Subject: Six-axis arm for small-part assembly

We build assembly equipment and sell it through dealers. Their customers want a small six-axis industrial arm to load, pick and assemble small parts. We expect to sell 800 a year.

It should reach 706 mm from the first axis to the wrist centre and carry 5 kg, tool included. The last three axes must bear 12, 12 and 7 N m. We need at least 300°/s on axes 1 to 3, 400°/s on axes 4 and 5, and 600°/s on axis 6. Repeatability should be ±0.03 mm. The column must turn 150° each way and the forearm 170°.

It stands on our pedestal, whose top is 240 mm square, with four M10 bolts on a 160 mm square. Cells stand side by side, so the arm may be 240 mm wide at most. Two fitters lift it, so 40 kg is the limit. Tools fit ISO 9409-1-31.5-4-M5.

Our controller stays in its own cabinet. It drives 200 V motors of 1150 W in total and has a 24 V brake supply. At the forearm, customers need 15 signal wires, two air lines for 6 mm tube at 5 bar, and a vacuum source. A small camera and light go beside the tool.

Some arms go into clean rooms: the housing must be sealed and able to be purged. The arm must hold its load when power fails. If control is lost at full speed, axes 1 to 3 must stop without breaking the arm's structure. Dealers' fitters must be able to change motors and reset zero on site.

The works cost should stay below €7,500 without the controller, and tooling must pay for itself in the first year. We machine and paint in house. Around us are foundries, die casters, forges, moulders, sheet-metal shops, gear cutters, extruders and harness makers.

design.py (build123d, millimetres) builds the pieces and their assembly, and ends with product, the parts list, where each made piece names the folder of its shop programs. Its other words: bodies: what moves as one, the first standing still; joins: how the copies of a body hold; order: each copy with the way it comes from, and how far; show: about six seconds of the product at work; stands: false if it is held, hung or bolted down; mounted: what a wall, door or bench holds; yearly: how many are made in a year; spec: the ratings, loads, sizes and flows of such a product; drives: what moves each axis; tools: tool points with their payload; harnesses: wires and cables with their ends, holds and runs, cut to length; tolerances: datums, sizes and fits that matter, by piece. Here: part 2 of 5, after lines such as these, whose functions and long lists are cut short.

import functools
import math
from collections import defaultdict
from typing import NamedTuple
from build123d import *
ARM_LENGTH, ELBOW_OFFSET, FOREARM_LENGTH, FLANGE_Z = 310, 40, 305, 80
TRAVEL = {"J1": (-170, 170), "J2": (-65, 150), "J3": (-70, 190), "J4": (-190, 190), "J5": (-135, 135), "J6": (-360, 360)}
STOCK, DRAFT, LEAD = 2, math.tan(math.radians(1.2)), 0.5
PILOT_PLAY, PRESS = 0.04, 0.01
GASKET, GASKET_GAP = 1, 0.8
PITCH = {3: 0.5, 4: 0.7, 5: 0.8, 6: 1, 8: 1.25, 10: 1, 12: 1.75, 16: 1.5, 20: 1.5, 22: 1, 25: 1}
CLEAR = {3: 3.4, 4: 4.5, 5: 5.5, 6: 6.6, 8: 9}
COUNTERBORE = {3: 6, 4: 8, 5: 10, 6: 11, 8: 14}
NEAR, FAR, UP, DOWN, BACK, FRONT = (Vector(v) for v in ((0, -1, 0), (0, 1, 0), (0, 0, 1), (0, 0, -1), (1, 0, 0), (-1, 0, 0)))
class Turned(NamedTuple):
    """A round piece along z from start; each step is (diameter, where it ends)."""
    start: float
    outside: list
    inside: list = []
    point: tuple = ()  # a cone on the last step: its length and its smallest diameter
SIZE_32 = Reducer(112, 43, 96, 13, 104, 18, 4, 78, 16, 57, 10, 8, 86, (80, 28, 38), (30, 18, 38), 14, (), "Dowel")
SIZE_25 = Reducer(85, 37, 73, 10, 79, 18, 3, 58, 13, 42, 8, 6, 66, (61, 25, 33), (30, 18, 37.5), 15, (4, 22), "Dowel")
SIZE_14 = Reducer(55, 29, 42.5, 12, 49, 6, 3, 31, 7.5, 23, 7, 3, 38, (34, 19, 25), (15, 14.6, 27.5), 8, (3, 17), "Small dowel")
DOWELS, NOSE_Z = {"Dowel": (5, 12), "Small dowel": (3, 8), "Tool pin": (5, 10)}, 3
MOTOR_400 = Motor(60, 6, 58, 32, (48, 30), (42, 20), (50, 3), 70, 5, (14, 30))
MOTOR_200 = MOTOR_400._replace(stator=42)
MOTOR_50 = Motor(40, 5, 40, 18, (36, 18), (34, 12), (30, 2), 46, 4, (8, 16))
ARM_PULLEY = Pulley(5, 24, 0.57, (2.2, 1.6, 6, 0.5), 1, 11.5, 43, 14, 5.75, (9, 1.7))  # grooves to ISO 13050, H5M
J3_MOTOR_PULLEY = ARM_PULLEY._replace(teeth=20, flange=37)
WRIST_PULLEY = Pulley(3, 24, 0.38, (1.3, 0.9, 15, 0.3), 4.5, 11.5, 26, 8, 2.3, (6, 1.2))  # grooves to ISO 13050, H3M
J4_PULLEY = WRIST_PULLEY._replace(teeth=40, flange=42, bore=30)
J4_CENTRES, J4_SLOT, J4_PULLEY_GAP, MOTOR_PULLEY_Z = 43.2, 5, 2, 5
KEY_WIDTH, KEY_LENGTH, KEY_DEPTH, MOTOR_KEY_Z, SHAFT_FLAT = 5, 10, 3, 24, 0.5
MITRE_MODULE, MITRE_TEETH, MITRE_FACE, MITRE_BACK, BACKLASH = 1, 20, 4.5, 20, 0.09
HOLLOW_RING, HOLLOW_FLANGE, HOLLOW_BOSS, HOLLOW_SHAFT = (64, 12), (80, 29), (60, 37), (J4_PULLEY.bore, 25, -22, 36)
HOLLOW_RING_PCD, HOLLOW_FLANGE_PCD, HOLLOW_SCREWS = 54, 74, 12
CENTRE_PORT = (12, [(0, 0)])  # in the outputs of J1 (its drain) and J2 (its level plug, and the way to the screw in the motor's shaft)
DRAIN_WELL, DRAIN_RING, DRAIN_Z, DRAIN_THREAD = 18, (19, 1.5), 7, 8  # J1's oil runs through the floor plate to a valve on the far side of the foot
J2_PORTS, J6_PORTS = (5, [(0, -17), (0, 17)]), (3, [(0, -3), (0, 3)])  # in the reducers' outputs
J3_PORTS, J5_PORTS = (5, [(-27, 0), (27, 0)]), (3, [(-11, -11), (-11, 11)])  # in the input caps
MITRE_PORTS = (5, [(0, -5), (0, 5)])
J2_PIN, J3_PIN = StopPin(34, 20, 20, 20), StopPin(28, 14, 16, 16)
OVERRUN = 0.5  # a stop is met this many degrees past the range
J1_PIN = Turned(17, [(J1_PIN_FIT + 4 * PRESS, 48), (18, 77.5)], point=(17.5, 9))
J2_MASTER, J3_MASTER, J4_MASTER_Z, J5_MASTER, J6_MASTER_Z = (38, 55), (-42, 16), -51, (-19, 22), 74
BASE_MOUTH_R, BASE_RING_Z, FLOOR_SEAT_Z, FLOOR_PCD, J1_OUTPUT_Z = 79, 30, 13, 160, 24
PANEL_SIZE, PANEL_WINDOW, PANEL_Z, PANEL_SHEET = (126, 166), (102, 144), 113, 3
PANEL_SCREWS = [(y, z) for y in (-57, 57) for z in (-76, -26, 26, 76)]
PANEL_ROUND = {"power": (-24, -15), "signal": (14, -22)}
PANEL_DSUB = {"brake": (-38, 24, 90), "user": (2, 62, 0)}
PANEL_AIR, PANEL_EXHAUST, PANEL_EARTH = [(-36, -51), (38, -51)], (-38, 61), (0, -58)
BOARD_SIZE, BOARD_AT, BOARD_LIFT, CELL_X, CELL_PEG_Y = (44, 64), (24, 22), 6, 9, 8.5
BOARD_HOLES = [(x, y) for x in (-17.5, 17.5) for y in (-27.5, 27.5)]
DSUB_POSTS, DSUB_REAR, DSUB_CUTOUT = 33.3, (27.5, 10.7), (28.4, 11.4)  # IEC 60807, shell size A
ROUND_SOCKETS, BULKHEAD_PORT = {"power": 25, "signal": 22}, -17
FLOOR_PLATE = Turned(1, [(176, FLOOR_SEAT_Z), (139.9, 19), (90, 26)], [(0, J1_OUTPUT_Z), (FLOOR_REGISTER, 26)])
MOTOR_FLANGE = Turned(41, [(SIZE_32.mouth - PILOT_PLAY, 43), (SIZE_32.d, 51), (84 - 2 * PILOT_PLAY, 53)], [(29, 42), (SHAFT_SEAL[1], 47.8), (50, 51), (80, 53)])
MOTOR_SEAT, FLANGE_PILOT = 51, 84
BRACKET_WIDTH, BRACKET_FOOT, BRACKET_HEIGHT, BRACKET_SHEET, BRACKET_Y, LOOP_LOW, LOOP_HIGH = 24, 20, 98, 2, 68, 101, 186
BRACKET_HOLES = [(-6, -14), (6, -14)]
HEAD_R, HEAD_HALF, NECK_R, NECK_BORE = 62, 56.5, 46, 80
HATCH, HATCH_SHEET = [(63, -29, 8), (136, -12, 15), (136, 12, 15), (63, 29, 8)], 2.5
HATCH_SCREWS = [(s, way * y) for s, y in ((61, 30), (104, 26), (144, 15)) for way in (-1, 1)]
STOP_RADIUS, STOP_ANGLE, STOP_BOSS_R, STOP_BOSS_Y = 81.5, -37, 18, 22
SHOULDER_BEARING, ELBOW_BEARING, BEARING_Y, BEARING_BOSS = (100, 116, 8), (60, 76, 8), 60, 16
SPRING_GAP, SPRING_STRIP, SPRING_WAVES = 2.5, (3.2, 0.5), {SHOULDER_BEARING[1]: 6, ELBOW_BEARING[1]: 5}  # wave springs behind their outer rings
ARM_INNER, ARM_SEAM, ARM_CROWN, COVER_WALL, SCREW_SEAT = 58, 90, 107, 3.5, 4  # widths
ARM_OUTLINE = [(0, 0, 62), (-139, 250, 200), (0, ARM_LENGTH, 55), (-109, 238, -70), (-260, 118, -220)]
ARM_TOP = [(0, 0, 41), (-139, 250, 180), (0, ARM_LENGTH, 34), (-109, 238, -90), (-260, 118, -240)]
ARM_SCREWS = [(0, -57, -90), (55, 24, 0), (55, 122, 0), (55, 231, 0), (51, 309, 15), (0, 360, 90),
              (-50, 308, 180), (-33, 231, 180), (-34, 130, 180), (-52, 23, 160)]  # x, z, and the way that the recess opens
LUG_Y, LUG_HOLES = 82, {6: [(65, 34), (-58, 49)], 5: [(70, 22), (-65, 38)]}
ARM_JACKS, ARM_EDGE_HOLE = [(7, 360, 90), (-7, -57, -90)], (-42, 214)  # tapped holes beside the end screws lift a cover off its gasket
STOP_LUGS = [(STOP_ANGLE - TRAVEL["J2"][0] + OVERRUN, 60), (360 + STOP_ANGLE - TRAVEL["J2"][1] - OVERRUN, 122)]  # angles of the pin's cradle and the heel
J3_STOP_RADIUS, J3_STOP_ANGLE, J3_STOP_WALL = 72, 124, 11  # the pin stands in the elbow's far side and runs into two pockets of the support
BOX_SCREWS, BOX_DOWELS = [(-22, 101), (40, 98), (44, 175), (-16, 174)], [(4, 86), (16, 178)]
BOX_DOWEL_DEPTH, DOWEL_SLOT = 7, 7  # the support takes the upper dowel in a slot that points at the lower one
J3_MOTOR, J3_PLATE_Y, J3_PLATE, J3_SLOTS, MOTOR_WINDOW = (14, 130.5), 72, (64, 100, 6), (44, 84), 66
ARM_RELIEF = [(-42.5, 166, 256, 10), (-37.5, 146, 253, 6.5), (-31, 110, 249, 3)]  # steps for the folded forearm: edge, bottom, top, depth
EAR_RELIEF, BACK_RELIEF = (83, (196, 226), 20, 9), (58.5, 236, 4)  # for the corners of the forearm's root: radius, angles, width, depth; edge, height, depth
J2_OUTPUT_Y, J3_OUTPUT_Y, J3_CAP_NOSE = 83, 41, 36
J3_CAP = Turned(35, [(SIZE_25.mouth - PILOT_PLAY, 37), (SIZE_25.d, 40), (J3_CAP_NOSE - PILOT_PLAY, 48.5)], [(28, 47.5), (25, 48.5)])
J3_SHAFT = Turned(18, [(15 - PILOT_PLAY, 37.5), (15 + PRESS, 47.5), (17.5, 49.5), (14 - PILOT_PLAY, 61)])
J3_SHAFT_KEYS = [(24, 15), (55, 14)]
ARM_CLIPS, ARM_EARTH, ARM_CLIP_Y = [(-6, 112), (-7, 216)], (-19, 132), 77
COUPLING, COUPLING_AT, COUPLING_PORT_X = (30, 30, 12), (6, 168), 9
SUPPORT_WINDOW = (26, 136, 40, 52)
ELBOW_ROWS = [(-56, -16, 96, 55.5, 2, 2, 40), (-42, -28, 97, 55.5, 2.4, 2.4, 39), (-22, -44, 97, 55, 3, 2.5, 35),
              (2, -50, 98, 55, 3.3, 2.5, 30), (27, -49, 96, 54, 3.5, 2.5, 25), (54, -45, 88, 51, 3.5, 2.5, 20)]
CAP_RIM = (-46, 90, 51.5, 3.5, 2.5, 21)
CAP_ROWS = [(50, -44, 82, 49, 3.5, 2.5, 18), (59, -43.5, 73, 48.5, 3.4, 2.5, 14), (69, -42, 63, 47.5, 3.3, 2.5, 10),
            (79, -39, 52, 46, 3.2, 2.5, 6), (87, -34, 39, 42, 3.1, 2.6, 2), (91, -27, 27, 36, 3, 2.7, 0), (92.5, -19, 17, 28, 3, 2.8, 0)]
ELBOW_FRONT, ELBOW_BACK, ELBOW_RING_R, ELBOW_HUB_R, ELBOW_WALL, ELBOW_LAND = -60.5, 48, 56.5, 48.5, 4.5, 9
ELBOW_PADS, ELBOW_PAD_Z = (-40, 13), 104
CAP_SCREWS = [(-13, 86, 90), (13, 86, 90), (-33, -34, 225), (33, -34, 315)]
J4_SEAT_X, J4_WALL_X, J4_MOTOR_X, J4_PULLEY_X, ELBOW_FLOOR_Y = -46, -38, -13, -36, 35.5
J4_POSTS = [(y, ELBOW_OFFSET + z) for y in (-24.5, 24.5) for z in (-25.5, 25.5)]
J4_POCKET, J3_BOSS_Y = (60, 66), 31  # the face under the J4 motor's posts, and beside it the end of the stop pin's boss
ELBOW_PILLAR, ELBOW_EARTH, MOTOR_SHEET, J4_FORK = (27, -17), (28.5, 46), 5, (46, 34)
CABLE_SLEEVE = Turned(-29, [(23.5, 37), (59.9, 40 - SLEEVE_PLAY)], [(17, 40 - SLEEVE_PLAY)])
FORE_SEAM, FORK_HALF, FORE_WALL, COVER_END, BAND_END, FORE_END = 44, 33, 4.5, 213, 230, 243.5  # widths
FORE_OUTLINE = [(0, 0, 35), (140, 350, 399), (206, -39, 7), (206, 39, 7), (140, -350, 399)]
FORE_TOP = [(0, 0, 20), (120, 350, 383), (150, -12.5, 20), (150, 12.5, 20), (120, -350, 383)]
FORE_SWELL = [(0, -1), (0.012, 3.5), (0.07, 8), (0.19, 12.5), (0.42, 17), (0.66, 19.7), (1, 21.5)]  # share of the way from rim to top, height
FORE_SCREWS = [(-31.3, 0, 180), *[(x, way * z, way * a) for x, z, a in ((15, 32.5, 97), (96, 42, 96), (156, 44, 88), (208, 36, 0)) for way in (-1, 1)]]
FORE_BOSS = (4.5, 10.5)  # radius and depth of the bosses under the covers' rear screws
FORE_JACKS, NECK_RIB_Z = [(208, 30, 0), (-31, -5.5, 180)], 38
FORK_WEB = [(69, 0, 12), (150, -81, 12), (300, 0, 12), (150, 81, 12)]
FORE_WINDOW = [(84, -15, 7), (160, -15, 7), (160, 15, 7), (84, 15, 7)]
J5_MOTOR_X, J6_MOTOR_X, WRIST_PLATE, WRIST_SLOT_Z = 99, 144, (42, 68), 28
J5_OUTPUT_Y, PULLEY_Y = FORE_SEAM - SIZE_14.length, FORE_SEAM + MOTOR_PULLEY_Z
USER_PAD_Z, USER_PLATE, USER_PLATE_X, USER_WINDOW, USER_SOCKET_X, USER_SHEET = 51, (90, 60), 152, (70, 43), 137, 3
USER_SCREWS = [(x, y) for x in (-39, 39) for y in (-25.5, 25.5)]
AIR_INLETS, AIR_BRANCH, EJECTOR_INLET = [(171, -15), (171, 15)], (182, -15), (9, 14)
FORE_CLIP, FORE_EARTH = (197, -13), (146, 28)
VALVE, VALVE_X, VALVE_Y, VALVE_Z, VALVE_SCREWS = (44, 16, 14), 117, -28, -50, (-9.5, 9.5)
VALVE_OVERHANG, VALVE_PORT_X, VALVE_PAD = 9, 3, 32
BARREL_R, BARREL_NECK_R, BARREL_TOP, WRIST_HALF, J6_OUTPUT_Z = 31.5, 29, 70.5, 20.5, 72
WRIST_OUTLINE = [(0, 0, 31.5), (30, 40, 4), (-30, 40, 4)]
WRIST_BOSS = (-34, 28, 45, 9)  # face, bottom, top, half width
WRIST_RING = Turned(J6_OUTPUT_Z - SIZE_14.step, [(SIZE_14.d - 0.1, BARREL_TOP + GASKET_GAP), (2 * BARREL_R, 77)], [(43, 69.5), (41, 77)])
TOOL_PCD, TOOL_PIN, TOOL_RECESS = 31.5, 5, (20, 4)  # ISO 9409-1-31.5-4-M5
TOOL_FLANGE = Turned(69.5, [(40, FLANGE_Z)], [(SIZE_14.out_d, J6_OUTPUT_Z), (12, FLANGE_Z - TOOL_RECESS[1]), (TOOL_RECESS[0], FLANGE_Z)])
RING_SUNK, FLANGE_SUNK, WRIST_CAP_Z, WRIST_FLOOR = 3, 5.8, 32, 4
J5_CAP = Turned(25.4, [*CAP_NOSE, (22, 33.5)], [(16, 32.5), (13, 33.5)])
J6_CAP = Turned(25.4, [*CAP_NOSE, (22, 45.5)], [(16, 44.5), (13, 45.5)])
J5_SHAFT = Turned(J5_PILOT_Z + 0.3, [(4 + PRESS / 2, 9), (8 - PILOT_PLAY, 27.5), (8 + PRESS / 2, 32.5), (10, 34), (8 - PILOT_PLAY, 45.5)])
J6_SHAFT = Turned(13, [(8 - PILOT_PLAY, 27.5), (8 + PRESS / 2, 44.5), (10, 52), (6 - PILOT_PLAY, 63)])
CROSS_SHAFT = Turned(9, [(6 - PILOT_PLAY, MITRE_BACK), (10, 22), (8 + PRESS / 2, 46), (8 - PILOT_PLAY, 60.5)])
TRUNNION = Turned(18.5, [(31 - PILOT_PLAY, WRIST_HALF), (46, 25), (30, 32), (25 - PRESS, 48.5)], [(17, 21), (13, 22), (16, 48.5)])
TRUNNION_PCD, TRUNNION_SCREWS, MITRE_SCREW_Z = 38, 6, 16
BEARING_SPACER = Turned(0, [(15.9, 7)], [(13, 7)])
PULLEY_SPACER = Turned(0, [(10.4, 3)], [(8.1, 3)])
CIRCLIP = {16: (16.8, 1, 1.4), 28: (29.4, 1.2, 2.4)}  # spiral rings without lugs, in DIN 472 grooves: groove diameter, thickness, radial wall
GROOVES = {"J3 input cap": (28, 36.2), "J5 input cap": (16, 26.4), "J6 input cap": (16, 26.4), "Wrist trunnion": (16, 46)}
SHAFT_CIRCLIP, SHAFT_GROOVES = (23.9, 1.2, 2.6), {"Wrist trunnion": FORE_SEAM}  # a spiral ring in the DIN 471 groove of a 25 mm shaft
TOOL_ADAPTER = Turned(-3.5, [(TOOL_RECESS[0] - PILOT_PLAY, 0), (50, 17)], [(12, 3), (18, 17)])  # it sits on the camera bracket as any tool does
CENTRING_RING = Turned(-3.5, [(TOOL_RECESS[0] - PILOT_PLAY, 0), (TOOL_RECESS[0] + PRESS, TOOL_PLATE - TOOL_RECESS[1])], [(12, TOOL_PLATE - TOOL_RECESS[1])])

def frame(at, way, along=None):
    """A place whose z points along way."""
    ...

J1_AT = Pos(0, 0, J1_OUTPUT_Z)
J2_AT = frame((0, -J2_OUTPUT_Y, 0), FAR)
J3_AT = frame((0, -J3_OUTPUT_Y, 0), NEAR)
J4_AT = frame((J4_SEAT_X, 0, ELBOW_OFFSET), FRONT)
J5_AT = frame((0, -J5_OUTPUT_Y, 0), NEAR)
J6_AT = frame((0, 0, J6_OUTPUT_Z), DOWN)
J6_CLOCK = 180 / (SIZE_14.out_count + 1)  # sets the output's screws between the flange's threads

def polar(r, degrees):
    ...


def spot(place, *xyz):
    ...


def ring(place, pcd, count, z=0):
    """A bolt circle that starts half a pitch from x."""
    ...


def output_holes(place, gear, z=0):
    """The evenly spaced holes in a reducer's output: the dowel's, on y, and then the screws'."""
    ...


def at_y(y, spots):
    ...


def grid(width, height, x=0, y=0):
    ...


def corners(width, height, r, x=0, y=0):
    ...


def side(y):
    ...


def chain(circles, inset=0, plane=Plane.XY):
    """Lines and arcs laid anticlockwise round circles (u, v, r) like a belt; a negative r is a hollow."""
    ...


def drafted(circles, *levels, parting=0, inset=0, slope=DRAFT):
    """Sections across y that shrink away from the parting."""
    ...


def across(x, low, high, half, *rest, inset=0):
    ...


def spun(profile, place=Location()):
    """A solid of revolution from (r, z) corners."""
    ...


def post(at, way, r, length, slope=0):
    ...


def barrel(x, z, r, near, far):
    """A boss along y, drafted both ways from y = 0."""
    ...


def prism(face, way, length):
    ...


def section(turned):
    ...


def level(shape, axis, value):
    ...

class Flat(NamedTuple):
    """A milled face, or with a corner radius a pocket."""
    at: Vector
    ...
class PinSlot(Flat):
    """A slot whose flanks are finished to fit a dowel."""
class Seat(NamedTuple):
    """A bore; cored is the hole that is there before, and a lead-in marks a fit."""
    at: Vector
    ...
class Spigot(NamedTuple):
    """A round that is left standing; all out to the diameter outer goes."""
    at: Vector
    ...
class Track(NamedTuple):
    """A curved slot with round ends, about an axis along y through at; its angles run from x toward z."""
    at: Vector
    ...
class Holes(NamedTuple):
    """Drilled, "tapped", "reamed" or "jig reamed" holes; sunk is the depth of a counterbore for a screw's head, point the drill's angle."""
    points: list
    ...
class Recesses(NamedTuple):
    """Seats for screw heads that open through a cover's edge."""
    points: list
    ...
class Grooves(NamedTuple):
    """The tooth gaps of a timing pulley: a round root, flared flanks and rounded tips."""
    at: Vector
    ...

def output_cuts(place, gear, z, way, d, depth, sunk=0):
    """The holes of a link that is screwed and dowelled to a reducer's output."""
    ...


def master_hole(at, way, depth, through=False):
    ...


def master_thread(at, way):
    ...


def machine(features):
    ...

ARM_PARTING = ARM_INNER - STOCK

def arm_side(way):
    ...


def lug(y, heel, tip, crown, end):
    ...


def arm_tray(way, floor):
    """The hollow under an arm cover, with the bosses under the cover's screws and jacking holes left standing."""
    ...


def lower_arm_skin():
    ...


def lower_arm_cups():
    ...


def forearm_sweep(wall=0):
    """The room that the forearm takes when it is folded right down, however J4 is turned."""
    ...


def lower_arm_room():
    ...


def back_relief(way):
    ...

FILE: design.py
LOWER_ARM_CUTS = [
    Flat((5, ARM_INNER, 128), FAR, 116, 126),
    Flat((0, -ARM_SEAM, 151), NEAR, 436, 130, along=UP),
    Holes(at_y(-ARM_SEAM, ARM_SCREWS), NEAR, 4, 7, "tapped"),
    *output_cuts(J2_AT, SIZE_32, J2_OUTPUT_Y - ARM_SEAM, NEAR, 8.6, 9),
    Holes(at_y(-ARM_SEAM, J2_PORTS[1] + [(x, ARM_LENGTH + z) for x, z in J3_PORTS[1]]), NEAR, 7, 9, through=True),
    Holes(at_y(-ARM_SEAM, CENTRE_PORT[1]), NEAR, CENTRE_PORT[0] + 2, 9, through=True),
    *[Holes(at_y(-LUG_Y, spots), NEAR, m, 12, "tapped") for m, spots in LUG_HOLES.items()],
    Holes(at_y(-ARM_SEAM, [ARM_EDGE_HOLE]), NEAR, 4, 20),
    Flat((J3_MOTOR[0], -J3_PLATE_Y, J3_MOTOR[1]), NEAR, J3_PLATE[0] + 4, J3_PLATE[1] + 14, 6.5, 3),
    Holes(at_y(-J3_PLATE_Y, grid(*J3_SLOTS, *J3_MOTOR)), NEAR, 4, 9, "tapped"),
    Holes(at_y(ARM_INNER, BOX_SCREWS), FAR, 6, 11, "tapped"),
    Holes(at_y(ARM_INNER, BOX_DOWELS), FAR, 5, BOX_DOWEL_DEPTH, "reamed"),
    Flat((-79, -ARM_INNER - 8, 47), FAR, 34, 60, 10.5, 8), Flat((-74, -ARM_INNER - 4, 58), FAR, 34, 50, 10.5, 4),  # clears the turret
    back_relief(-1),
    Seat((0, -ARM_INNER, 0), FAR, 114, 18, 108),
    Seat((0, -ARM_INNER - 18, 0), FAR, 98, J2_OUTPUT_Y - ARM_INNER - 20),
    Seat((0, 2 - J2_OUTPUT_Y, 0), FAR, SIZE_32.out_d, 2, 0, LEAD),
    Seat((0, -ARM_INNER, ARM_LENGTH), FAR, 86, J3_OUTPUT_Y + 40 - ARM_INNER),
    Seat((0, -J3_OUTPUT_Y - 40, ARM_LENGTH), FAR, J3_CAP_NOSE, 9.4, 0, LEAD),
    Holes(ring(Pos(0, 0, ARM_LENGTH) * J3_AT, SIZE_25.pcd, SIZE_25.count, ARM_SEAM - J3_OUTPUT_Y), NEAR, 3, 11.5, "tapped", True),
]


def make_lower_arm():
    with BuildPart() as arm:
        add(lower_arm_skin())
        add([lower_arm_room(), *lower_arm_cups(), forearm_sweep()], mode=Mode.SUBTRACT)
        machine(LOWER_ARM_CUTS)
    return arm.part


J3_STOP_ANGLES = [J3_STOP_ANGLE - end + way * OVERRUN for end, way in zip(TRAVEL["J3"], (1, -1))]
J3_CRADLES = [(x, ARM_LENGTH + z) for x, z in (polar(J3_STOP_RADIUS, angle) for angle in J3_STOP_ANGLES)]
SUPPORT_MASTERS, SUPPORT_STUDS = [J2_MASTER, (J3_MASTER[0], ARM_LENGTH + J3_MASTER[1])], [*ARM_CLIPS, ARM_EARTH, COUPLING_AT]
SUPPORT_PLUG_Y = ARM_INNER + BEARING_BOSS - 0.5
(LOWER_DOWEL, UPPER_DOWEL), BOX_DOWEL_D = at_y(ARM_INNER, BOX_DOWELS), DOWELS["Dowel"][0]


def stop_track(z, radius, end, run, pin):
    """The last degrees of a stop pin's way, up to the angle end; the track is 1 mm wider than the pin on each side."""
    return Track((0, ARM_INNER, z), NEAR, radius, (end + math.copysign(math.degrees(1 / radius), run), end + run), pin.d + 2, pin.length)


@functools.cache
def arm_support_skin():
    with BuildPart() as tray:
        add(arm_tray(1, ARM_INNER + 5))
        bosses = [((0, ARM_LENGTH), 53, BEARING_BOSS), ((0, 0), 63, BEARING_BOSS), *[(s, 8, 9) for s in BOX_SCREWS], *[(s, 8, BEARING_BOSS + 1) for s in SUPPORT_MASTERS],
                  *[(s, 7, ARM_CLIP_Y + STOCK - ARM_INNER) for s in SUPPORT_STUDS]]
        add([post((x, ARM_INNER, z), FAR, r, height, 0.05) for (x, z), r, height in bosses], mode=Mode.SUBTRACT)
        (x, z), (u, v), r = polar(STOP_RADIUS, STOP_LUGS[0][0]), J3_CRADLES[1], J3_PIN.d / 2 + J3_STOP_WALL
        for outline, pin in (([(x, z, J2_PIN.d / 2 + 8), (x - 18, z + 14, 19)], J2_PIN), ([(u, v, r), (u + 26, v - 2, r), (u + 24, v + 36, r - 6)], J3_PIN)):  # behind the rear cradles
            loft(drafted(outline, ARM_INNER, ARM_INNER + pin.length + 4, parting=ARM_INNER, slope=0.05), ruled=True, mode=Mode.SUBTRACT)
    with BuildPart() as skin:
        loft(arm_side(1), ruled=True)
        for cradle, heel in STOP_LUGS:
            way = math.copysign(1, heel - cradle)
            face = cradle + 6 * way
            loft([lug(y, polar(58, face + turn), polar(r, face + turn), polar(r, (face + heel) / 2), polar(r - 7, heel))
                  for y, r, turn in ((ARM_PARTING, 88.5, 0), (ARM_INNER + J2_PIN.length + 5, 86.5, way / 2))], ruled=True)
        x, z = J3_CRADLES[0]
        ear = [(x - 6, z - 11, 6), (x + 4, z - 21, 11), (x + 30, z - 23, 14), (x + 30, z + 10, 6)]
        loft(drafted(ear, ARM_PARTING, ARM_INNER + J3_PIN.length + 5, parting=ARM_PARTING, slope=0.05), ruled=True)
        add(tray.part, mode=Mode.SUBTRACT)
        add([post((0, ARM_INNER + BEARING_BOSS + 1, z), NEAR, r, 22, 0.03) for z, r in ((0, 50), (ARM_LENGTH, 32))], mode=Mode.SUBTRACT)
        loft(drafted(corners(*SUPPORT_WINDOW[2:], 10, *SUPPORT_WINDOW[:2]), 50, 70, parting=70, slope=0.05), ruled=True, mode=Mode.SUBTRACT)
    return skin.part


ARM_SUPPORT_CUTS = [
    Flat((0, ARM_INNER, 151), NEAR, 436, 184, along=UP),
    *[Flat((edge - 20, ARM_INNER + depth, (low + high) / 2), NEAR, 40, high - low, 10.5, depth) for edge, low, high, depth in ARM_RELIEF],
    back_relief(1), Track((0, ARM_INNER, ARM_LENGTH), NEAR, *EAR_RELIEF),
    *[stop_track(0, STOP_RADIUS, cradle, math.copysign(15, cradle - heel), J2_PIN) for cradle, heel in STOP_LUGS],
    *[stop_track(ARM_LENGTH, J3_STOP_RADIUS, angle, run, J3_PIN) for angle, run in zip(J3_STOP_ANGLES, (-50, 65))],
    *[master_hole(p, NEAR, J2_PIN.length + 4, True) for p in at_y(ARM_INNER, SUPPORT_MASTERS)],
    *[cut for z, (_, d, width), cored in ((0, SHOULDER_BEARING, 98), (ARM_LENGTH, ELBOW_BEARING, 62)) for cut in (
        Seat((0, ARM_INNER, z), NEAR, d - 8, BEARING_BOSS + 0.5, cored), Seat((0, ARM_INNER, z), NEAR, d, BEARING_Y + width + SPRING_GAP - ARM_INNER, d - 8, LEAD))],
    Holes([LOWER_DOWEL], NEAR, BOX_DOWEL_D, 6, "reamed", True),
    PinSlot(UPPER_DOWEL + FAR * 6, NEAR, DOWEL_SLOT, BOX_DOWEL_D, BOX_DOWEL_D / 2, 6, UPPER_DOWEL - LOWER_DOWEL),
    Holes(at_y(ARM_INNER, BOX_SCREWS), NEAR, CLEAR[6], 9, through=True),
    Flat((0, ARM_SEAM, 151), FAR, 436, 130, along=UP),
    Holes(at_y(ARM_SEAM, ARM_SCREWS), FAR, 4, 7, "tapped"),
    *[Seat(p, FAR, COUNTERBORE[6], 2) for p in at_y(ARM_INNER + 9, BOX_SCREWS)],
    *[Seat(p, FAR, 16, 2) for p in at_y(ARM_CLIP_Y + 2, SUPPORT_STUDS)],
    Holes(at_y(ARM_CLIP_Y, SUPPORT_STUDS), FAR, 4, 9.5, "tapped"),
    *[cut for p in at_y(SUPPORT_PLUG_Y, SUPPORT_MASTERS) for cut in (Seat(p + FAR * 9, FAR, 8.5, 9), master_thread(p, FAR))],
]


def make_arm_support():
    with BuildPart() as support:
        add(arm_support_skin())
        machine(ARM_SUPPORT_CUTS)
    return support.part


def arm_dome(inset):
    """An arm cover, or with an inset the hollow in it: an upright rim, a slope and a flat crown."""
    shoulder, crown = -ARM_SEAM - 7 + inset / 2, inset - ARM_CROWN
    with BuildPart() as dome:
        loft([chain(ARM_OUTLINE, inset, side(STOCK / 2 - ARM_SEAM + inset)), chain(ARM_OUTLINE, inset + 0.4, side(shoulder)), chain(ARM_TOP, inset / 4, side(crown))], ruled=True)
        fillet(level(dome.part, 1, crown), 16 - inset)
        fillet(level(dome.part, 1, shoulder), 6 - inset)
    return dome.part


def forearm_dome(inset):
    """A forearm cover, or the hollow in it: a pillow that swells over the belt and runs out toward the root."""
    sections = []
    for share, height in FORE_SWELL:
        circles = [tuple(a + share * (b - a) for a, b in zip(rim, top)) for rim, top in zip(FORE_OUTLINE, FORE_TOP)]
        sections.append(chain(circles, inset * (1 - 0.7 * share), side(inset * (0.3 + 0.7 * min(3 * share, 1)) - FORE_SEAM - height)))
    with BuildPart() as dome:
        loft(sections, ruled=bool(inset))
    return dome.part


def cover_casting(dome, seam, screws, boss):
    with BuildPart() as hollow:
        add(dome(COVER_WALL))
        for x, z, angle in screws:
            out = polar(10, angle)
            loft(drafted([(x, z, boss), (x + out[0], z + out[1], boss)], 6 - seam, -seam - 22, parting=-seam - 22, slope=0.05), ruled=True, mode=Mode.SUBTRACT)
    with BuildPart() as cover:
        add(dome(0))
        add(hollow.part, mode=Mode.SUBTRACT)
    return cover.part


def cover_cuts(way, seam, screws, jacks, m, recess, centre, size):
    seats, lifts = (at_y(way * (seam + GASKET_GAP + SCREW_SEAT), spots) for spots in (screws, jacks))
    return [Flat((centre[0], way * (seam + GASKET_GAP), centre[1]), NEAR * way, max(size), min(size), height=3, along=UP if size[1] > size[0] else BACK),
            Recesses(seats + lifts, FAR * way, at_y(0, [polar(1, s[2]) for s in screws + jacks]), recess, 16),
            Holes(seats, FAR * way, CLEAR[m], SCREW_SEAT, through=True), Holes(lifts, FAR * way, 3, SCREW_SEAT, "tapped", True)]


@functools.cache
def belt_cover_skin():
    return cover_casting(arm_dome, ARM_SEAM, ARM_SCREWS + ARM_JACKS, 10)


def cable_cover_skin():
    return belt_cover_skin().mirror(Plane.XZ)


BELT_COVER_CUTS, CABLE_COVER_CUTS = (cover_cuts(way, ARM_SEAM, ARM_SCREWS, ARM_JACKS, 4, 12, (0, 151), (140, 436)) for way in (-1, 1))


@functools.cache
def make_belt_cover():
    with BuildPart() as cover:
        add(belt_cover_skin())
        machine(BELT_COVER_CUTS)
    return cover.part


def make_cable_cover():
    with BuildPart() as cover:
        add(make_belt_cover())
        mirror(about=Plane.XZ, mode=Mode.REPLACE)
    return cover.part


# ================================================================ elbow
def cap_ear(x, inset=0):
    return chain([(y, z, 6.5) for y, z, _ in CAP_SCREWS[:2]], inset, Plane.YZ.offset(x))


J3_STOP_PIN = polar(J3_STOP_RADIUS, J3_STOP_ANGLE)


@functools.cache
def elbow_housing_skin():
    with BuildPart() as pad:
        with BuildSketch(Plane.XZ.rotated((0, 0, 37))):
            with BuildLine():
                blend = RadiusArc((15, 96.5), (6.3, ELBOW_PAD_Z + 1.6), 12)
                Polyline(blend @ 1, (0, ELBOW_PAD_Z + 1.9), (0, 90), (17, 90), blend @ 0)
            make_face()
        revolve(axis=Axis.Z)
    with BuildPart() as skin:
        loft([across(*row) for row in ELBOW_ROWS])
        add(spun([(0, -54), (ELBOW_RING_R - 1, -54), (ELBOW_RING_R, -55), (ELBOW_RING_R, ELBOW_FRONT - STOCK), (38, ELBOW_FRONT - 4), (0, ELBOW_FRONT - 4)], frame((0, 0, ELBOW_OFFSET), BACK)))
        add(barrel(0, 0, ELBOW_HUB_R, HEAD_HALF + STOCK, HEAD_HALF + STOCK))
        add(post((0, HEAD_HALF, 0), FAR, 35, 13.5, 0.15))
        add([Pos(x, 0, 0) * pad.part for x in ELBOW_PADS])
        loft([cap_ear(30, 1), cap_ear(ELBOW_BACK + 4)], ruled=True)
        add(post((J3_STOP_PIN[0], 40, J3_STOP_PIN[1]), FAR, J3_PIN.d / 2 + 1, HEAD_HALF + 1.5 - 40, 0.05))
        loft(drafted(corners(200, 300, 10, ELBOW_BACK + 3.5 - 100, 20), -80, 0, 80), ruled=True, mode=Mode.INTERSECT)
    return skin.part


@functools.cache
def elbow_housing_room():
    with BuildPart() as room:
        loft([across(*row, inset=ELBOW_WALL) for row in ELBOW_ROWS])
        with Locations(((J4_WALL_X + STOCK + ELBOW_BACK - 8) / 2, 0, 0)):
            Box(ELBOW_BACK - 8 - J4_WALL_X - STOCK, 200, 300, mode=Mode.INTERSECT)
        add(prism(across(30, *CAP_RIM, inset=ELBOW_LAND), BACK, 45))
        add(post((0, STOCK - ELBOW_FLOOR_Y, 0), NEAR, 47.5, 30), mode=Mode.SUBTRACT)
        add(post((J3_STOP_PIN[0], J3_BOSS_Y, J3_STOP_PIN[1]), FAR, J3_PIN.d / 2 + 1, BEARING_Y - J3_BOSS_Y), mode=Mode.SUBTRACT)
        add([post((34, y, z), BACK, 6, 19) for y, z, _ in CAP_SCREWS], mode=Mode.SUBTRACT)
        add(spun([(0, 20), (33, 20), (33, 48), (30, 51), (24.5, 51), (24.5, 90), (0, 90)], frame((0, 0, 0), FAR)))
        add(spun([(0, -30), (21, -30), (21, -52), (40, -52), (40, -85), (0, -85)], frame((0, 0, ELBOW_OFFSET), BACK)))
    return room.part


def elbow_cup():
    return post((0, -HEAD_HALF - 3, 0), FAR, 41, 12.5, 0.05)


ELBOW_HOUSING_CUTS = [
    Flat((ELBOW_BACK, 0, 24), BACK, 110, 150),
    Holes([(ELBOW_BACK, y, z) for y, z, _ in CAP_SCREWS], BACK, 4, 8, "tapped"),
    Flat((J4_WALL_X, 0, ELBOW_OFFSET), BACK, *J4_POCKET, 8.5, 3),
    Flat((ELBOW_FRONT, 0, ELBOW_OFFSET), FRONT, 118, 118),
    Seat((ELBOW_FRONT, 0, ELBOW_OFFSET), FRONT, 84, J4_SEAT_X - 4 - ELBOW_FRONT, 42),
    Seat((J4_SEAT_X - 4, 0, ELBOW_OFFSET), FRONT, HOLLOW_RING[0], 4, 42, LEAD),
    Seat((J4_SEAT_X, 0, ELBOW_OFFSET), FRONT, 46, 9, 42),
    Holes(ring(J4_AT, HOLLOW_RING_PCD, HOLLOW_SCREWS), FRONT, CLEAR[3], 8, through=True),
    Holes([(J4_SEAT_X - 4, y, z) for y, z in J4_POSTS], FRONT, 4, 12, "tapped", True),
    master_hole((ELBOW_FRONT, 0, ELBOW_OFFSET + J4_MASTER_Z), FRONT, 6),
    Flat((0, -HEAD_HALF, 0), NEAR, 102, 102),
    Seat((0, -HEAD_HALF, 0), NEAR, 87, HEAD_HALF - J3_OUTPUT_Y - 6, 78),
    Seat((0, -J3_OUTPUT_Y - 6, 0), NEAR, 75, 4),
    Seat((0, -J3_OUTPUT_Y - 2, 0), NEAR, SIZE_25.out_d, 2, 0, LEAD),
    *output_cuts(J3_AT, SIZE_25, 0, NEAR, CLEAR[6], 8),
    Seat((0, BEARING_Y + 11, 0), FAR, 72, 3, 49),
    Seat((0, BEARING_Y + 8, 0), FAR, 53, 18, 49),
    Seat((0, 3 - ELBOW_FLOOR_Y, 0), FAR, 52.6, 3),
    Spigot((0, BEARING_Y + 8, 0), FAR, 65, BEARING_Y + 8 - HEAD_HALF, 102),
    Spigot((0, BEARING_Y + 8, 0), FAR, ELBOW_BEARING[0] + 2 * PRESS, 8, 68, LEAD),
    master_hole((J3_MASTER[0], HEAD_HALF, J3_MASTER[1]), FAR, 6),
    Seat((J3_STOP_PIN[0], HEAD_HALF + 3, J3_STOP_PIN[1]), FAR, J3_PIN.d + 3, 3),
    Holes(at_y(HEAD_HALF, [J3_STOP_PIN]), FAR, J3_PIN.m, J3_PIN.stud + 2.7, "tapped"),
    *[Seat((x, 0, ELBOW_PAD_Z + 2), UP, 16, 2) for x in ELBOW_PADS],
    Holes([(x, 0, ELBOW_PAD_Z) for x in ELBOW_PADS], UP, 5, 6.5, "tapped"),
]


def make_elbow_housing():
    with BuildPart() as housing:
        add(elbow_housing_skin())
        add([elbow_housing_room(), elbow_cup()], mode=Mode.SUBTRACT)
        machine(ELBOW_HOUSING_CUTS)
    return housing.part


CAP_FACE = ELBOW_BACK + GASKET_GAP


@functools.cache
def elbow_cap_skin():
    with BuildPart() as hollow:
        first, *rest = CAP_ROWS
        loft([across(first[0] - 5, *first[1:], inset=3), *[across(x - min(2 + k / 2, COVER_WALL), *row, inset=COVER_WALL - k / 5) for k, (x, *row) in enumerate(rest)]])
        add([post((CAP_FACE - 5, y * 1.05, z), BACK, 10, 50, -0.03) for y, z, _ in CAP_SCREWS[2:]], mode=Mode.SUBTRACT)
    with BuildPart() as skin:
        loft([across(*row) for row in CAP_ROWS])
        loft([across(CAP_FACE - STOCK, *CAP_RIM), across(CAP_FACE + 3.5, *CAP_RIM, inset=0.6)], ruled=True)
        loft([cap_ear(CAP_FACE - STOCK), cap_ear(CAP_FACE + SCREW_SEAT + 1, 0.4)], ruled=True)
        add(hollow.part, mode=Mode.SUBTRACT)
    return skin.part


CAP_SEATS = [(CAP_FACE + SCREW_SEAT, y, z) for y, z, _ in CAP_SCREWS]
ELBOW_CAP_CUTS = [
    Flat((CAP_FACE, 0, 24), FRONT, 110, 150, height=3),
    Recesses(CAP_SEATS, BACK, [Vector(0, *polar(1, s[2])) for s in CAP_SCREWS], 10, 40),
    Holes(CAP_SEATS, BACK, CLEAR[4], SCREW_SEAT, through=True),
]


def make_elbow_cap():
    with BuildPart() as cap:
        add(elbow_cap_skin())
        machine(ELBOW_CAP_CUTS)
    return cap.part


# ================================================================ forearm and wrist
ROOT_AT = frame((FOREARM_LENGTH + J4_SEAT_X, 0, 0), FRONT)
FORE_BODY = [*FORE_OUTLINE[:2], (219, -37.5, 7), (219, 37.5, 7), FORE_OUTLINE[4]]


@functools.cache
def forearm_skin():
    with BuildPart() as band:
        loft(drafted(corners(BAND_END - COVER_END + 1, 93, 2, (BAND_END + COVER_END) / 2 + 0.5), -51, 0, 51), ruled=True)
        extrude(chain(corners(103, 95, 11), 0, Plane.YZ), 250, mode=Mode.INTERSECT)
    with BuildPart() as skin:
        loft(drafted(FORE_BODY, -FORE_SEAM - STOCK, 0, FORE_SEAM + STOCK, inset=-FORE_SEAM * DRAFT), ruled=True)
        add(band.part)
        with BuildSketch():
            with BuildLine():
                neck = RadiusArc((BAND_END - 2, 45), (FORE_END - 4, ELBOW_RING_R - 1), -14)
                Polyline(neck @ 1, (FORE_END + STOCK, ELBOW_RING_R - 1), (FORE_END + 4, 0), (BAND_END - 2, 0), neck @ 0)
            make_face()
        revolve(axis=Axis.X)
        loft(drafted(corners(USER_PLATE[0] + 4, 14, 3, USER_PLATE_X, USER_PAD_Z - 4.5), -USER_PLATE[1] / 2 - 1, 0, USER_PLATE[1] / 2 + 1), ruled=True)
        for z in (-NECK_RIB_Z, NECK_RIB_Z):
            loft(drafted(corners(16, 5, 2, BAND_END + 4.5, z), -37, 0, 37), ruled=True)
        loft(drafted(corners(VALVE_PAD, 10, 3, VALVE_X + 1, VALVE_Z + 3), VALVE_Y - 9, 0, 4), ruled=True)
    return skin.part


@functools.cache
def forearm_room():
    with BuildPart() as room:
        add(prism(chain(FORE_OUTLINE, FORE_WALL, side(8 - FORE_SEAM)), FAR, 2 * FORE_SEAM - 16))
        extrude(chain(FORK_WEB, 4, side(0)), 60, both=True, mode=Mode.INTERSECT)
        for way in (-1, 1):
            add([post(p, NEAR * way, *FORE_BOSS, 0.05) for p in at_y(way * FORE_SEAM, FORE_SCREWS[5:])], mode=Mode.SUBTRACT)
        extrude(chain(FORE_WINDOW, 0, side(0)), FORE_SEAM + 20, both=True)
        add(prism(chain(corners(42, 62, 8, 185), 0, side(-20)), NEAR, FORE_SEAM))
        extrude(chain(corners(*USER_WINDOW, 5, USER_PLATE_X), 0, Plane.XY.offset(30)), 42)
        add(spun([(0, 200), (20, 200), (20, BAND_END + STOCK), (38, BAND_END + STOCK), (38, 265), (0, 265)], frame((0, 0, 0), BACK)))
    return room.part


@functools.cache
def fork_gap():
    with BuildPart() as gap:
        extrude(chain(corners(190, 136, 5, 40), 0, side(0)), FORK_HALF, both=True)
        extrude(chain(FORK_WEB, 0, side(0)), 60, both=True, mode=Mode.SUBTRACT)
        add([post((0, -40, 0), FAR, 31, 18.2), post((0, 40, 0), NEAR, 29, 9)], mode=Mode.SUBTRACT)
    return gap.part

FOREARM_CUTS = [
    *[cut for way, motor in ((-1, J5_MOTOR_X), (1, J6_MOTOR_X)) for cut in (
        Flat((COVER_END + 1 - 130, way * FORE_SEAM, 0), FAR * way, 260, 124, 10.5, 8),
        Holes(at_y(way * FORE_SEAM, FORE_SCREWS), FAR * way, 3, 6, "tapped"),
        Holes(at_y(way * FORE_SEAM, [(motor, -WRIST_SLOT_Z), (motor, WRIST_SLOT_Z)]), FAR * way, 4, 8, "tapped", True))],
    Seat((0, -FORE_SEAM, 0), NEAR, 43, 23),
    Seat((0, -FORE_SEAM, 0), NEAR, SIZE_14.d, SIZE_14.length - SIZE_14.step, 43, LEAD),
    Seat((0, FORE_SEAM, 0), FAR, 47, 14, 0, LEAD),
    Holes(ring(J5_AT, SIZE_14.pcd, SIZE_14.count, SIZE_14.step), NEAR, 3, 5.2, "tapped", True),
    Holes(at_y(FORE_SEAM, [FORE_CLIP]), FAR, 4, 8, "tapped", True),
    Holes(at_y(-FORE_SEAM, [FORE_EARTH]), NEAR, 4, 8, "tapped", True),
    master_hole((J5_MASTER[0], FORE_SEAM, J5_MASTER[1]), FAR, 13, True),
    master_thread((J5_MASTER[0], FORE_SEAM, J5_MASTER[1]), FAR),
    Flat((FORE_END, 0, 0), BACK, 116, 116),
    Seat((FORE_END, 0, 0), BACK, HOLLOW_FLANGE[0] + 1, FORE_END - BAND_END, 40),
    Seat((BAND_END, 0, 0), BACK, HOLLOW_BOSS[0], 11, 40, LEAD),
    Holes(ring(ROOT_AT, HOLLOW_FLANGE_PCD, HOLLOW_SCREWS, HOLLOW_FLANGE[1]), BACK, 3, 9, "tapped"),
    Holes([spot(ROOT_AT, HOLLOW_FLANGE_PCD / 2, 0, HOLLOW_FLANGE[1])], BACK, DOWELS["Small dowel"][0], 5, "reamed"),
    master_hole((FORE_END, 0, J4_MASTER_Z), BACK, 8, True),
    Flat((USER_PLATE_X, 0, USER_PAD_Z), UP, 70, 100, along=FAR),
    Holes([(USER_PLATE_X + x, y, USER_PAD_Z) for x, y in USER_SCREWS], UP, 3, 9, "tapped", True),
    Flat((VALVE_X, -4, VALVE_Z), DOWN, 70, 40, along=FAR),
    Holes([(VALVE_X + x, VALVE_Y, VALVE_Z) for x in VALVE_SCREWS], DOWN, 3, 7, "tapped", True),
    Holes([(VALVE_X, VALVE_Y, VALVE_Z)], DOWN, EJECTOR_INLET[0] + 0.5, 7, through=True),
]


def make_forearm():
    with BuildPart() as forearm:
        add(forearm_skin())
        add([forearm_room(), fork_gap()], mode=Mode.SUBTRACT)
        machine(FOREARM_CUTS)
    return forearm.part


@functools.cache
def forearm_cover_skin():
    return cover_casting(forearm_dome, FORE_SEAM, FORE_SCREWS + FORE_JACKS, 7.5)


FOREARM_COVER_CUTS = [*cover_cuts(-1, FORE_SEAM, FORE_SCREWS, FORE_JACKS, 3, 8, (89, 0), (254, 116)), Seat((0, -FORE_SEAM - GASKET_GAP, 0), FAR, SIZE_14.d + 1, 2.7, 44)]


def make_forearm_cover():
    with BuildPart() as cover:
        add(forearm_cover_skin())
        machine(FOREARM_COVER_CUTS)
    return cover.part


@functools.cache
def wrist_housing_skin():
    with BuildPart() as skin:
        loft(drafted(WRIST_OUTLINE, 1 - WRIST_HALF, 0, WRIST_HALF - 1), ruled=True)
        fillet(level(skin.part, 1, 1 - WRIST_HALF) + level(skin.part, 1, WRIST_HALF - 1), 3)
        add(barrel(0, 0, 26, WRIST_HALF + STOCK, WRIST_HALF + STOCK))
        face, low, high, half = WRIST_BOSS
        loft(drafted(corners(12, high - low, 1.5, face + 6, (low + high) / 2), -half, 0, half), ruled=True)
        add(spun([(0, 31), (BARREL_NECK_R, 33.5), (BARREL_NECK_R, 37), (BARREL_R, 51), (BARREL_R, BARREL_TOP + STOCK), (0, BARREL_TOP + 3)]))
    return skin.part


@functools.cache
def wrist_housing_room():
    with BuildPart() as room:
        add(spun([(0, -9.5), (16, -9.5), (19.5, -13), (24, -13), (26, -11), (26, 9), (24, 11), (13.5, 11), (13.5, 42), (0, 42)], frame((0, 0, 0), FAR)))
        add(spun([(0, 15), (9.5, 15), (9.5, 42), (25, 42), (25.5, 45), (25.5, 95), (0, 95)]))
    return room.part


WRIST_HOUSING_CUTS = [
    Flat((0, 0, BARREL_TOP), UP, 66, 66),
    Seat((0, 0, BARREL_TOP), UP, SIZE_14.d, BARREL_TOP - J6_OUTPUT_Z + WRIST_CAP_Z, 19, LEAD),
    Seat((0, 0, J6_OUTPUT_Z - WRIST_CAP_Z), UP, 23, 26.5, 19),
    *[Holes([p for p in ring(J6_AT, SIZE_14.pcd, SIZE_14.count, WRIST_CAP_Z) if (abs(p.X) < 1) == through], UP, 3, 6.9, "tapped", through) for through in (False, True)],
    Seat((0, WRIST_HALF + 3, 0), FAR, 56, 3, 27),
    Seat((0, WRIST_HALF, 0), FAR, 31, 10.5, 27, LEAD),
    Seat((0, WRIST_FLOOR + 2 - J5_OUTPUT_Y, 0), FAR, 30, 2),
    master_hole((J5_MASTER[1], WRIST_HALF - 1, -J5_MASTER[0]), FAR, 5),
    Holes(ring(frame((0, WRIST_HALF, 0), FAR), TRUNNION_PCD, TRUNNION_SCREWS), FAR, 3, 9.5, "tapped", True),
    Seat((0, -WRIST_HALF - 3, 0), NEAR, 56, 3),
    Seat((0, -WRIST_HALF, 0), NEAR, SIZE_14.nose + 1.5, WRIST_HALF - J5_OUTPUT_Y - 2.5),
    Seat((0, -J5_OUTPUT_Y - 2.5, 0), NEAR, SIZE_14.out_d, 2.5, 0, LEAD),
    *output_cuts(J5_AT, SIZE_14, 0, NEAR, CLEAR[3], WRIST_FLOOR),
    Holes([(*s, -BARREL_R) for s in MITRE_PORTS[1]], DOWN, MITRE_PORTS[0], 6, "tapped", True),
]


def make_wrist_housing():
    with BuildPart() as housing:
        add(wrist_housing_skin())
        add(wrist_housing_room(), mode=Mode.SUBTRACT)
        machine(WRIST_HOUSING_CUTS)
    return housing.part


# ================================================================ turned pieces but for the wrist ring, flange and adapter
def circlip_groove(piece):
    bore, z = GROOVES[piece]
    with Locations((0, 0, z)):
        Cylinder(CIRCLIP[bore][0] / 2, CIRCLIP[bore][1] + 0.1, align=STANDING, mode=Mode.SUBTRACT)


def case_holes(gear, z, depth, sunk=0):
    return Holes(ring(Location(), gear.pcd, gear.count, z), UP, CLEAR[gear.screw], depth, through=True, sunk=sunk)


def port_holes(ports, z, depth):
    return Holes([(*s, z) for s in ports[1]], UP, ports[0], depth, "tapped", True)


def shaft_flat(z, d):
    return Flat((d / 2 - SHAFT_FLAT, 0, z), BACK, 14, 6, 3, 1)


def set_screw_hole(z, outside, bore, m):
    return Holes([(outside / 2, 0, z)], BACK, m, (outside - bore) / 2 + 0.5, "tapped", True)


STANDING = (Align.CENTER, Align.CENTER, Align.MIN)
BRACKET_AT, DRAIN_AT = Pos(0, BRACKET_Y, 19), frame((0, FLOOR_PLATE.outside[0][0] / 2, DRAIN_Z), FAR)
FLOOR_PLATE_CUTS = [Holes(ring(Location(), FLOOR_PCD, 12, 1), DOWN, CLEAR[6], 12, through=True, sunk=6.5),
                    Holes(output_holes(Location(), SIZE_32, 1)[1:], DOWN, CLEAR[8], 23, through=True, sunk=9),
                    Holes(output_holes(J1_AT, SIZE_32)[:1], UP, DOWELS["Dowel"][0], 7, "reamed"),
                    Holes([spot(BRACKET_AT, x, y, 0) for x, y in BRACKET_HOLES], UP, 4, 8, "tapped"),
                    Seat((0, 0, J1_OUTPUT_Z), UP, DRAIN_RING[0] + 2 * DRAIN_RING[1] + 0.2, 0.8 * DRAIN_RING[1]),
                    Holes([(0, 0, J1_OUTPUT_Z)], UP, DRAIN_WELL, J1_OUTPUT_Z - DRAIN_Z),
                    Holes([DRAIN_AT.position], FAR, DRAIN_THREAD - PITCH[DRAIN_THREAD], DRAIN_AT.position.Y - DRAIN_WELL / 2 + 0.7),
                    Holes([DRAIN_AT.position], FAR, DRAIN_THREAD, 10, "tapped")]
MOTOR_FLANGE_CUTS = [case_holes(SIZE_32, MOTOR_SEAT, 8), Holes(ring(Location(), MOTOR_400.pcd, 4, MOTOR_SEAT), UP, 5, 10, "tapped", True)]
J3_INPUT_CAP_CUTS = [case_holes(SIZE_25, 40, 3), port_holes(J3_PORTS, 40, 5)]
J5_INPUT_CAP_CUTS = [case_holes(SIZE_14, WRIST_CAP_Z, 3), port_holes(J5_PORTS, WRIST_CAP_Z, 5), Flat((-29, 0, WRIST_CAP_Z - 3.3), UP, 24, 6, 3, 3.3, FAR)]
J6_INPUT_CAP_CUTS = [case_holes(SIZE_14, WRIST_CAP_Z, 3)]
WRIST_RING_CUTS = [case_holes(SIZE_14, 77, 77 - WRIST_RING.start, RING_SUNK), master_hole((-BARREL_R, 0, J6_MASTER_Z), FRONT, 11.5, True)]
WRIST_TRUNNION_CUTS = [Holes(ring(Location(), TRUNNION_PCD, TRUNNION_SCREWS, 25), UP, CLEAR[3], 4.5, through=True)]
TOOL_FLANGE_CUTS = [*output_cuts(J6_AT * Rot(0, 0, J6_CLOCK), SIZE_14, J6_OUTPUT_Z - FLANGE_Z, UP, CLEAR[3], FLANGE_Z - J6_OUTPUT_Z, FLANGE_SUNK),
                    Seat(output_holes(J6_AT * Rot(0, 0, J6_CLOCK), SIZE_14, J6_OUTPUT_Z - FLANGE_Z)[0], UP, COUNTERBORE[3], TOOL_RECESS[1]),
                    Holes(ring(Location(), TOOL_PCD, 4, FLANGE_Z), UP, 5, FLANGE_Z - TOOL_FLANGE.start, "tapped", True),
                    Holes([(TOOL_PCD / 2, 0, FLANGE_Z)], UP, TOOL_PIN, 5, "reamed"), master_hole((-20, 0, J6_MASTER_Z), FRONT, 3.5)]
TOOL_ADAPTER_CUTS = [Holes(ring(Location(), TOOL_PCD, 4, 17), UP, CLEAR[5], 17, through=True, sunk=8)]
J3_INPUT_SHAFT_CUTS = [Flat((d / 2 - KEY_DEPTH, 0, z), BACK, KEY_LENGTH, KEY_WIDTH, KEY_WIDTH / 2, KEY_DEPTH, UP) for z, d in J3_SHAFT_KEYS]
J5_INPUT_SHAFT_CUTS = [shaft_flat(SIZE_14.set_screw[1], 8), shaft_flat(PULLEY_Y + 3.3 - J5_OUTPUT_Y, 8)]
J6_INPUT_SHAFT_CUTS = [shaft_flat(SIZE_14.set_screw[1], 8), shaft_flat(J6_OUTPUT_Z - MITRE_SCREW_Z, 6)]
CROSS_SHAFT_CUTS = [shaft_flat(MITRE_SCREW_Z, 6), shaft_flat(PULLEY_Y + WRIST_PULLEY.screw_z, 8)]
MADE_PULLEYS = (ARM_PULLEY, J3_MOTOR_PULLEY, J4_PULLEY, WRIST_PULLEY)
ARM_PULLEY_BLANK, J3_MOTOR_PULLEY_BLANK, J4_PULLEY_BLANK, WRIST_PULLEY_BLANK = (Turned(0, [(p.flange, p.hub), (p.d, p.width)], [(p.bore, p.width)]) for p in MADE_PULLEYS)
# The set screws stand in the hubs; the two keyed pulleys of J3 have no hub, and their screws lie within one tooth gap.
ARM_PULLEY_CUTS, J3_MOTOR_PULLEY_CUTS, J4_PULLEY_CUTS, WRIST_PULLEY_CUTS = ([set_screw_hole(p.screw_z, p.flange if p.screw_z < p.hub else p.d, p.bore, 3),
                                                       Grooves((0, 0, p.width), UP, p, p.width - p.hub)] for p in MADE_PULLEYS)
KEYWAY_TOP = KEY_WIDTH - KEY_DEPTH + 0.3


def keyway(bore):
    with Locations(((bore / 2 + KEYWAY_TOP) / 2, 0, 0)):
        Box(bore / 2 + KEYWAY_TOP, KEY_WIDTH, 100, mode=Mode.SUBTRACT)


def half_tooth(pitch_r, r):
    """Half the angle that a 20 degree involute tooth takes up at the radius r."""
    pressure = [math.acos(min(pitch_r * math.cos(math.radians(20)) / at, 1)) for at in (pitch_r, r)]
    return (math.pi * MITRE_MODULE / 2 - BACKLASH) / 2 / pitch_r + math.tan(pressure[0]) - pressure[0] - math.tan(pressure[1]) + pressure[1]


def make_floor_plate():
    with BuildPart() as plate:
        revolve(section(FLOOR_PLATE), Axis.Z)
        machine(FLOOR_PLATE_CUTS)
    return plate.part


def make_j1_stop_pin():
    with BuildPart() as pin:
        revolve(section(J1_PIN), Axis.Z)
    return pin.part


def make_motor_flange():
    with BuildPart() as flange:
        revolve(section(MOTOR_FLANGE), Axis.Z)
        machine(MOTOR_FLANGE_CUTS)
    return flange.part


def make_j3_input_cap():
    with BuildPart() as cap:
        revolve(section(J3_CAP), Axis.Z)
        circlip_groove("J3 input cap")
        machine(J3_INPUT_CAP_CUTS)
    return cap.part


def make_j3_input_shaft():
    with BuildPart() as shaft:
        revolve(section(J3_SHAFT), Axis.Z)
        machine(J3_INPUT_SHAFT_CUTS)
    return shaft.part


def make_arm_pulley():
    with BuildPart() as pulley:
        revolve(section(ARM_PULLEY_BLANK), Axis.Z)
        keyway(ARM_PULLEY.bore)
        machine(ARM_PULLEY_CUTS)
    return pulley.part


def make_j3_motor_pulley():
    with BuildPart() as pulley:
        revolve(section(J3_MOTOR_PULLEY_BLANK), Axis.Z)
        keyway(J3_MOTOR_PULLEY.bore)
        machine(J3_MOTOR_PULLEY_CUTS)
    return pulley.part


def make_wrist_pulley():
    with BuildPart() as pulley:
        revolve(section(WRIST_PULLEY_BLANK), Axis.Z)
        machine(WRIST_PULLEY_CUTS)
    return pulley.part


def make_j4_pulley():
    with BuildPart() as pulley:
        revolve(section(J4_PULLEY_BLANK), Axis.Z)
        machine(J4_PULLEY_CUTS)
    return pulley.part


def make_cable_sleeve():
    with BuildPart() as sleeve:
        revolve(section(CABLE_SLEEVE), Axis.Z)
    return sleeve.part


def make_j5_input_cap():
    with BuildPart() as cap:
        revolve(section(J5_CAP), Axis.Z)
        circlip_groove("J5 input cap")
        machine(J5_INPUT_CAP_CUTS)
    return cap.part


def make_j5_input_shaft():
    with BuildPart() as shaft:
        revolve(section(J5_SHAFT), Axis.Z)
        machine(J5_INPUT_SHAFT_CUTS)
    return shaft.part


def make_j6_input_cap():
    with BuildPart() as cap:
        revolve(section(J6_CAP), Axis.Z)
        circlip_groove("J6 input cap")
        machine(J6_INPUT_CAP_CUTS)
    return cap.part


def make_j6_input_shaft():
    with BuildPart() as shaft:
        revolve(section(J6_SHAFT), Axis.Z)
        machine(J6_INPUT_SHAFT_CUTS)
    return shaft.part


def make_wrist_trunnion():
    with BuildPart() as trunnion:
        revolve(section(TRUNNION), Axis.Z)
        circlip_groove("Wrist trunnion")
        d, width = SHAFT_CIRCLIP[0], SHAFT_CIRCLIP[1] + 0.1
        lathe(*grid(2, width, d / 2 + 1, SHAFT_GROOVES["Wrist trunnion"] + width / 2), mode=Mode.SUBTRACT)
        machine(WRIST_TRUNNION_CUTS)
    return trunnion.part


def make_cross_shaft():
    with BuildPart() as shaft:
        revolve(section(CROSS_SHAFT), Axis.Z)
        machine(CROSS_SHAFT_CUTS)
    return shaft.part


def make_bearing_spacer():
    with BuildPart() as spacer:
        revolve(section(BEARING_SPACER), Axis.Z)
    return spacer.part


def make_pulley_spacer():
    with BuildPart() as spacer:
        revolve(section(PULLEY_SPACER), Axis.Z)
    return spacer.part


def make_wrist_ring():
    with BuildPart() as collar:
        revolve(section(WRIST_RING), Axis.Z)
        machine(WRIST_RING_CUTS)
    return collar.part


def make_tool_flange():
    with BuildPart() as flange:
        revolve(section(TOOL_FLANGE), Axis.Z)
        machine(TOOL_FLANGE_CUTS)
    return flange.part


def make_centring_ring():
    with BuildPart() as collar:
        revolve(section(CENTRING_RING), Axis.Z)
    return collar.part


def make_tool_adapter():
    with BuildPart() as adapter:
        revolve(section(TOOL_ADAPTER), Axis.Z)
        machine(TOOL_ADAPTER_CUTS)
    return adapter.part


# ================================================================ plates and gaskets
def punch(spots, d):
    with Locations(*[tuple(s)[:2] for s in spots]):
        Circle(d / 2, mode=Mode.SUBTRACT)


def tapped(spots, m, sheet):
    return Holes([(*tuple(s)[:2], sheet) for s in spots], UP, m, sheet, "tapped", True)


def motor_screws(motor, place=Location()):
    return ring(place, motor.pcd, 4)[::1 if motor.square > 40 else 2]


def dsub_posts(x, y, angle):
    return [(x + way * polar(DSUB_POSTS / 2, angle)[0], y + way * polar(DSUB_POSTS / 2, angle)[1]) for way in (-1, 1)]


BOARD_POSTS = [(BOARD_AT[0] + x, BOARD_AT[1] + y) for x, y in BOARD_HOLES]
J4_MOTOR_Z = ELBOW_OFFSET - J4_CENTRES
J4_PLATE_AT = frame((J4_MOTOR_X - MOTOR_SHEET, 0, 0), BACK)
J4_MOTOR_AT = Pos(0, J4_MOTOR_Z, MOTOR_SHEET) * Rot(0, 0, 90) * Rot(180, 0, 0)
USER_SOCKET = (USER_SOCKET_X - USER_PLATE_X, 0, 0)
CONNECTOR_PANEL_CUTS = [tapped([s for d in PANEL_DSUB.values() for s in dsub_posts(*d)] + BOARD_POSTS, 3, PANEL_SHEET),
                        tapped([PANEL_EARTH], 4, PANEL_SHEET), tapped([*PANEL_AIR, PANEL_EXHAUST], 10, PANEL_SHEET)]
J3_MOTOR_PLATE_CUTS = [tapped(motor_screws(MOTOR_200), 5, J3_PLATE[2])]
J4_MOTOR_PLATE_CUTS = [tapped([*motor_screws(MOTOR_50, J4_MOTOR_AT), ELBOW_PILLAR, ELBOW_EARTH], 4, MOTOR_SHEET)]
WRIST_MOTOR_PLATE_CUTS = [tapped(motor_screws(MOTOR_50), 4, MOTOR_SHEET)]
USER_PLATE_CUTS = [tapped(dsub_posts(*USER_SOCKET), 3, USER_SHEET)]


def make_connector_panel():
    with BuildPart() as panel:
        with BuildSketch():
            RectangleRounded(*PANEL_SIZE, 6)
            punch(PANEL_SCREWS, CLEAR[4])
            for name, at in PANEL_ROUND.items():
                punch([at], ROUND_SOCKETS[name] + 0.4)
            with Locations([Pos(x, y) * Rot(0, 0, angle) for x, y, angle in PANEL_DSUB.values()]):
                RectangleRounded(*DSUB_CUTOUT, 2, mode=Mode.SUBTRACT)  # D-sub shell size A
        extrude(amount=PANEL_SHEET)
        machine(CONNECTOR_PANEL_CUTS)
    return panel.part


def make_turret_cover():
    with BuildPart() as cover:
        with BuildSketch():
            add(chain(HATCH))
            punch(HATCH_SCREWS, CLEAR[4])
        extrude(amount=HATCH_SHEET)
    return cover.part


def make_j3_motor_plate():
    with BuildPart() as plate:
        with BuildSketch():
            RectangleRounded(*J3_PLATE[:2], 7)
            Circle(MOTOR_200.pilot[0] / 2 + 0.15, mode=Mode.SUBTRACT)
            with GridLocations(*J3_SLOTS, 2, 2):
                SlotCenterToCenter(4, CLEAR[4], 90, mode=Mode.SUBTRACT)
        extrude(amount=J3_PLATE[2])
        machine(J3_MOTOR_PLATE_CUTS)
    return plate.part


def make_j4_motor_plate():
    """A fork: it comes away from the harness, and leaves the belt in sight on the reducer's pulley."""
    (near, low), *_, (far, high) = J4_POSTS
    with BuildPart() as plate:
        with BuildSketch():
            add(chain([(-16, J4_MOTOR_Z - 16, 6), (16, J4_MOTOR_Z - 16, 6), (*ELBOW_PILLAR, 5), (*ELBOW_EARTH, 5), (far, high + 2.5, 5.6), (near, high + 2.5, 5.6),
                       (near, low - 4, 4.7)]))
            punch([(0, J4_MOTOR_Z)], MOTOR_50.pilot[0] + 0.3)
            punch([(0, ELBOW_OFFSET)], J4_FORK[0])
            with Locations((0, high)):
                Rectangle(J4_FORK[1], high - low, mode=Mode.SUBTRACT)
            with Locations(*J4_POSTS):
                SlotCenterToCenter(J4_SLOT, CLEAR[4], 90, mode=Mode.SUBTRACT)
        extrude(amount=MOTOR_SHEET)
        machine(J4_MOTOR_PLATE_CUTS)
    return plate.part
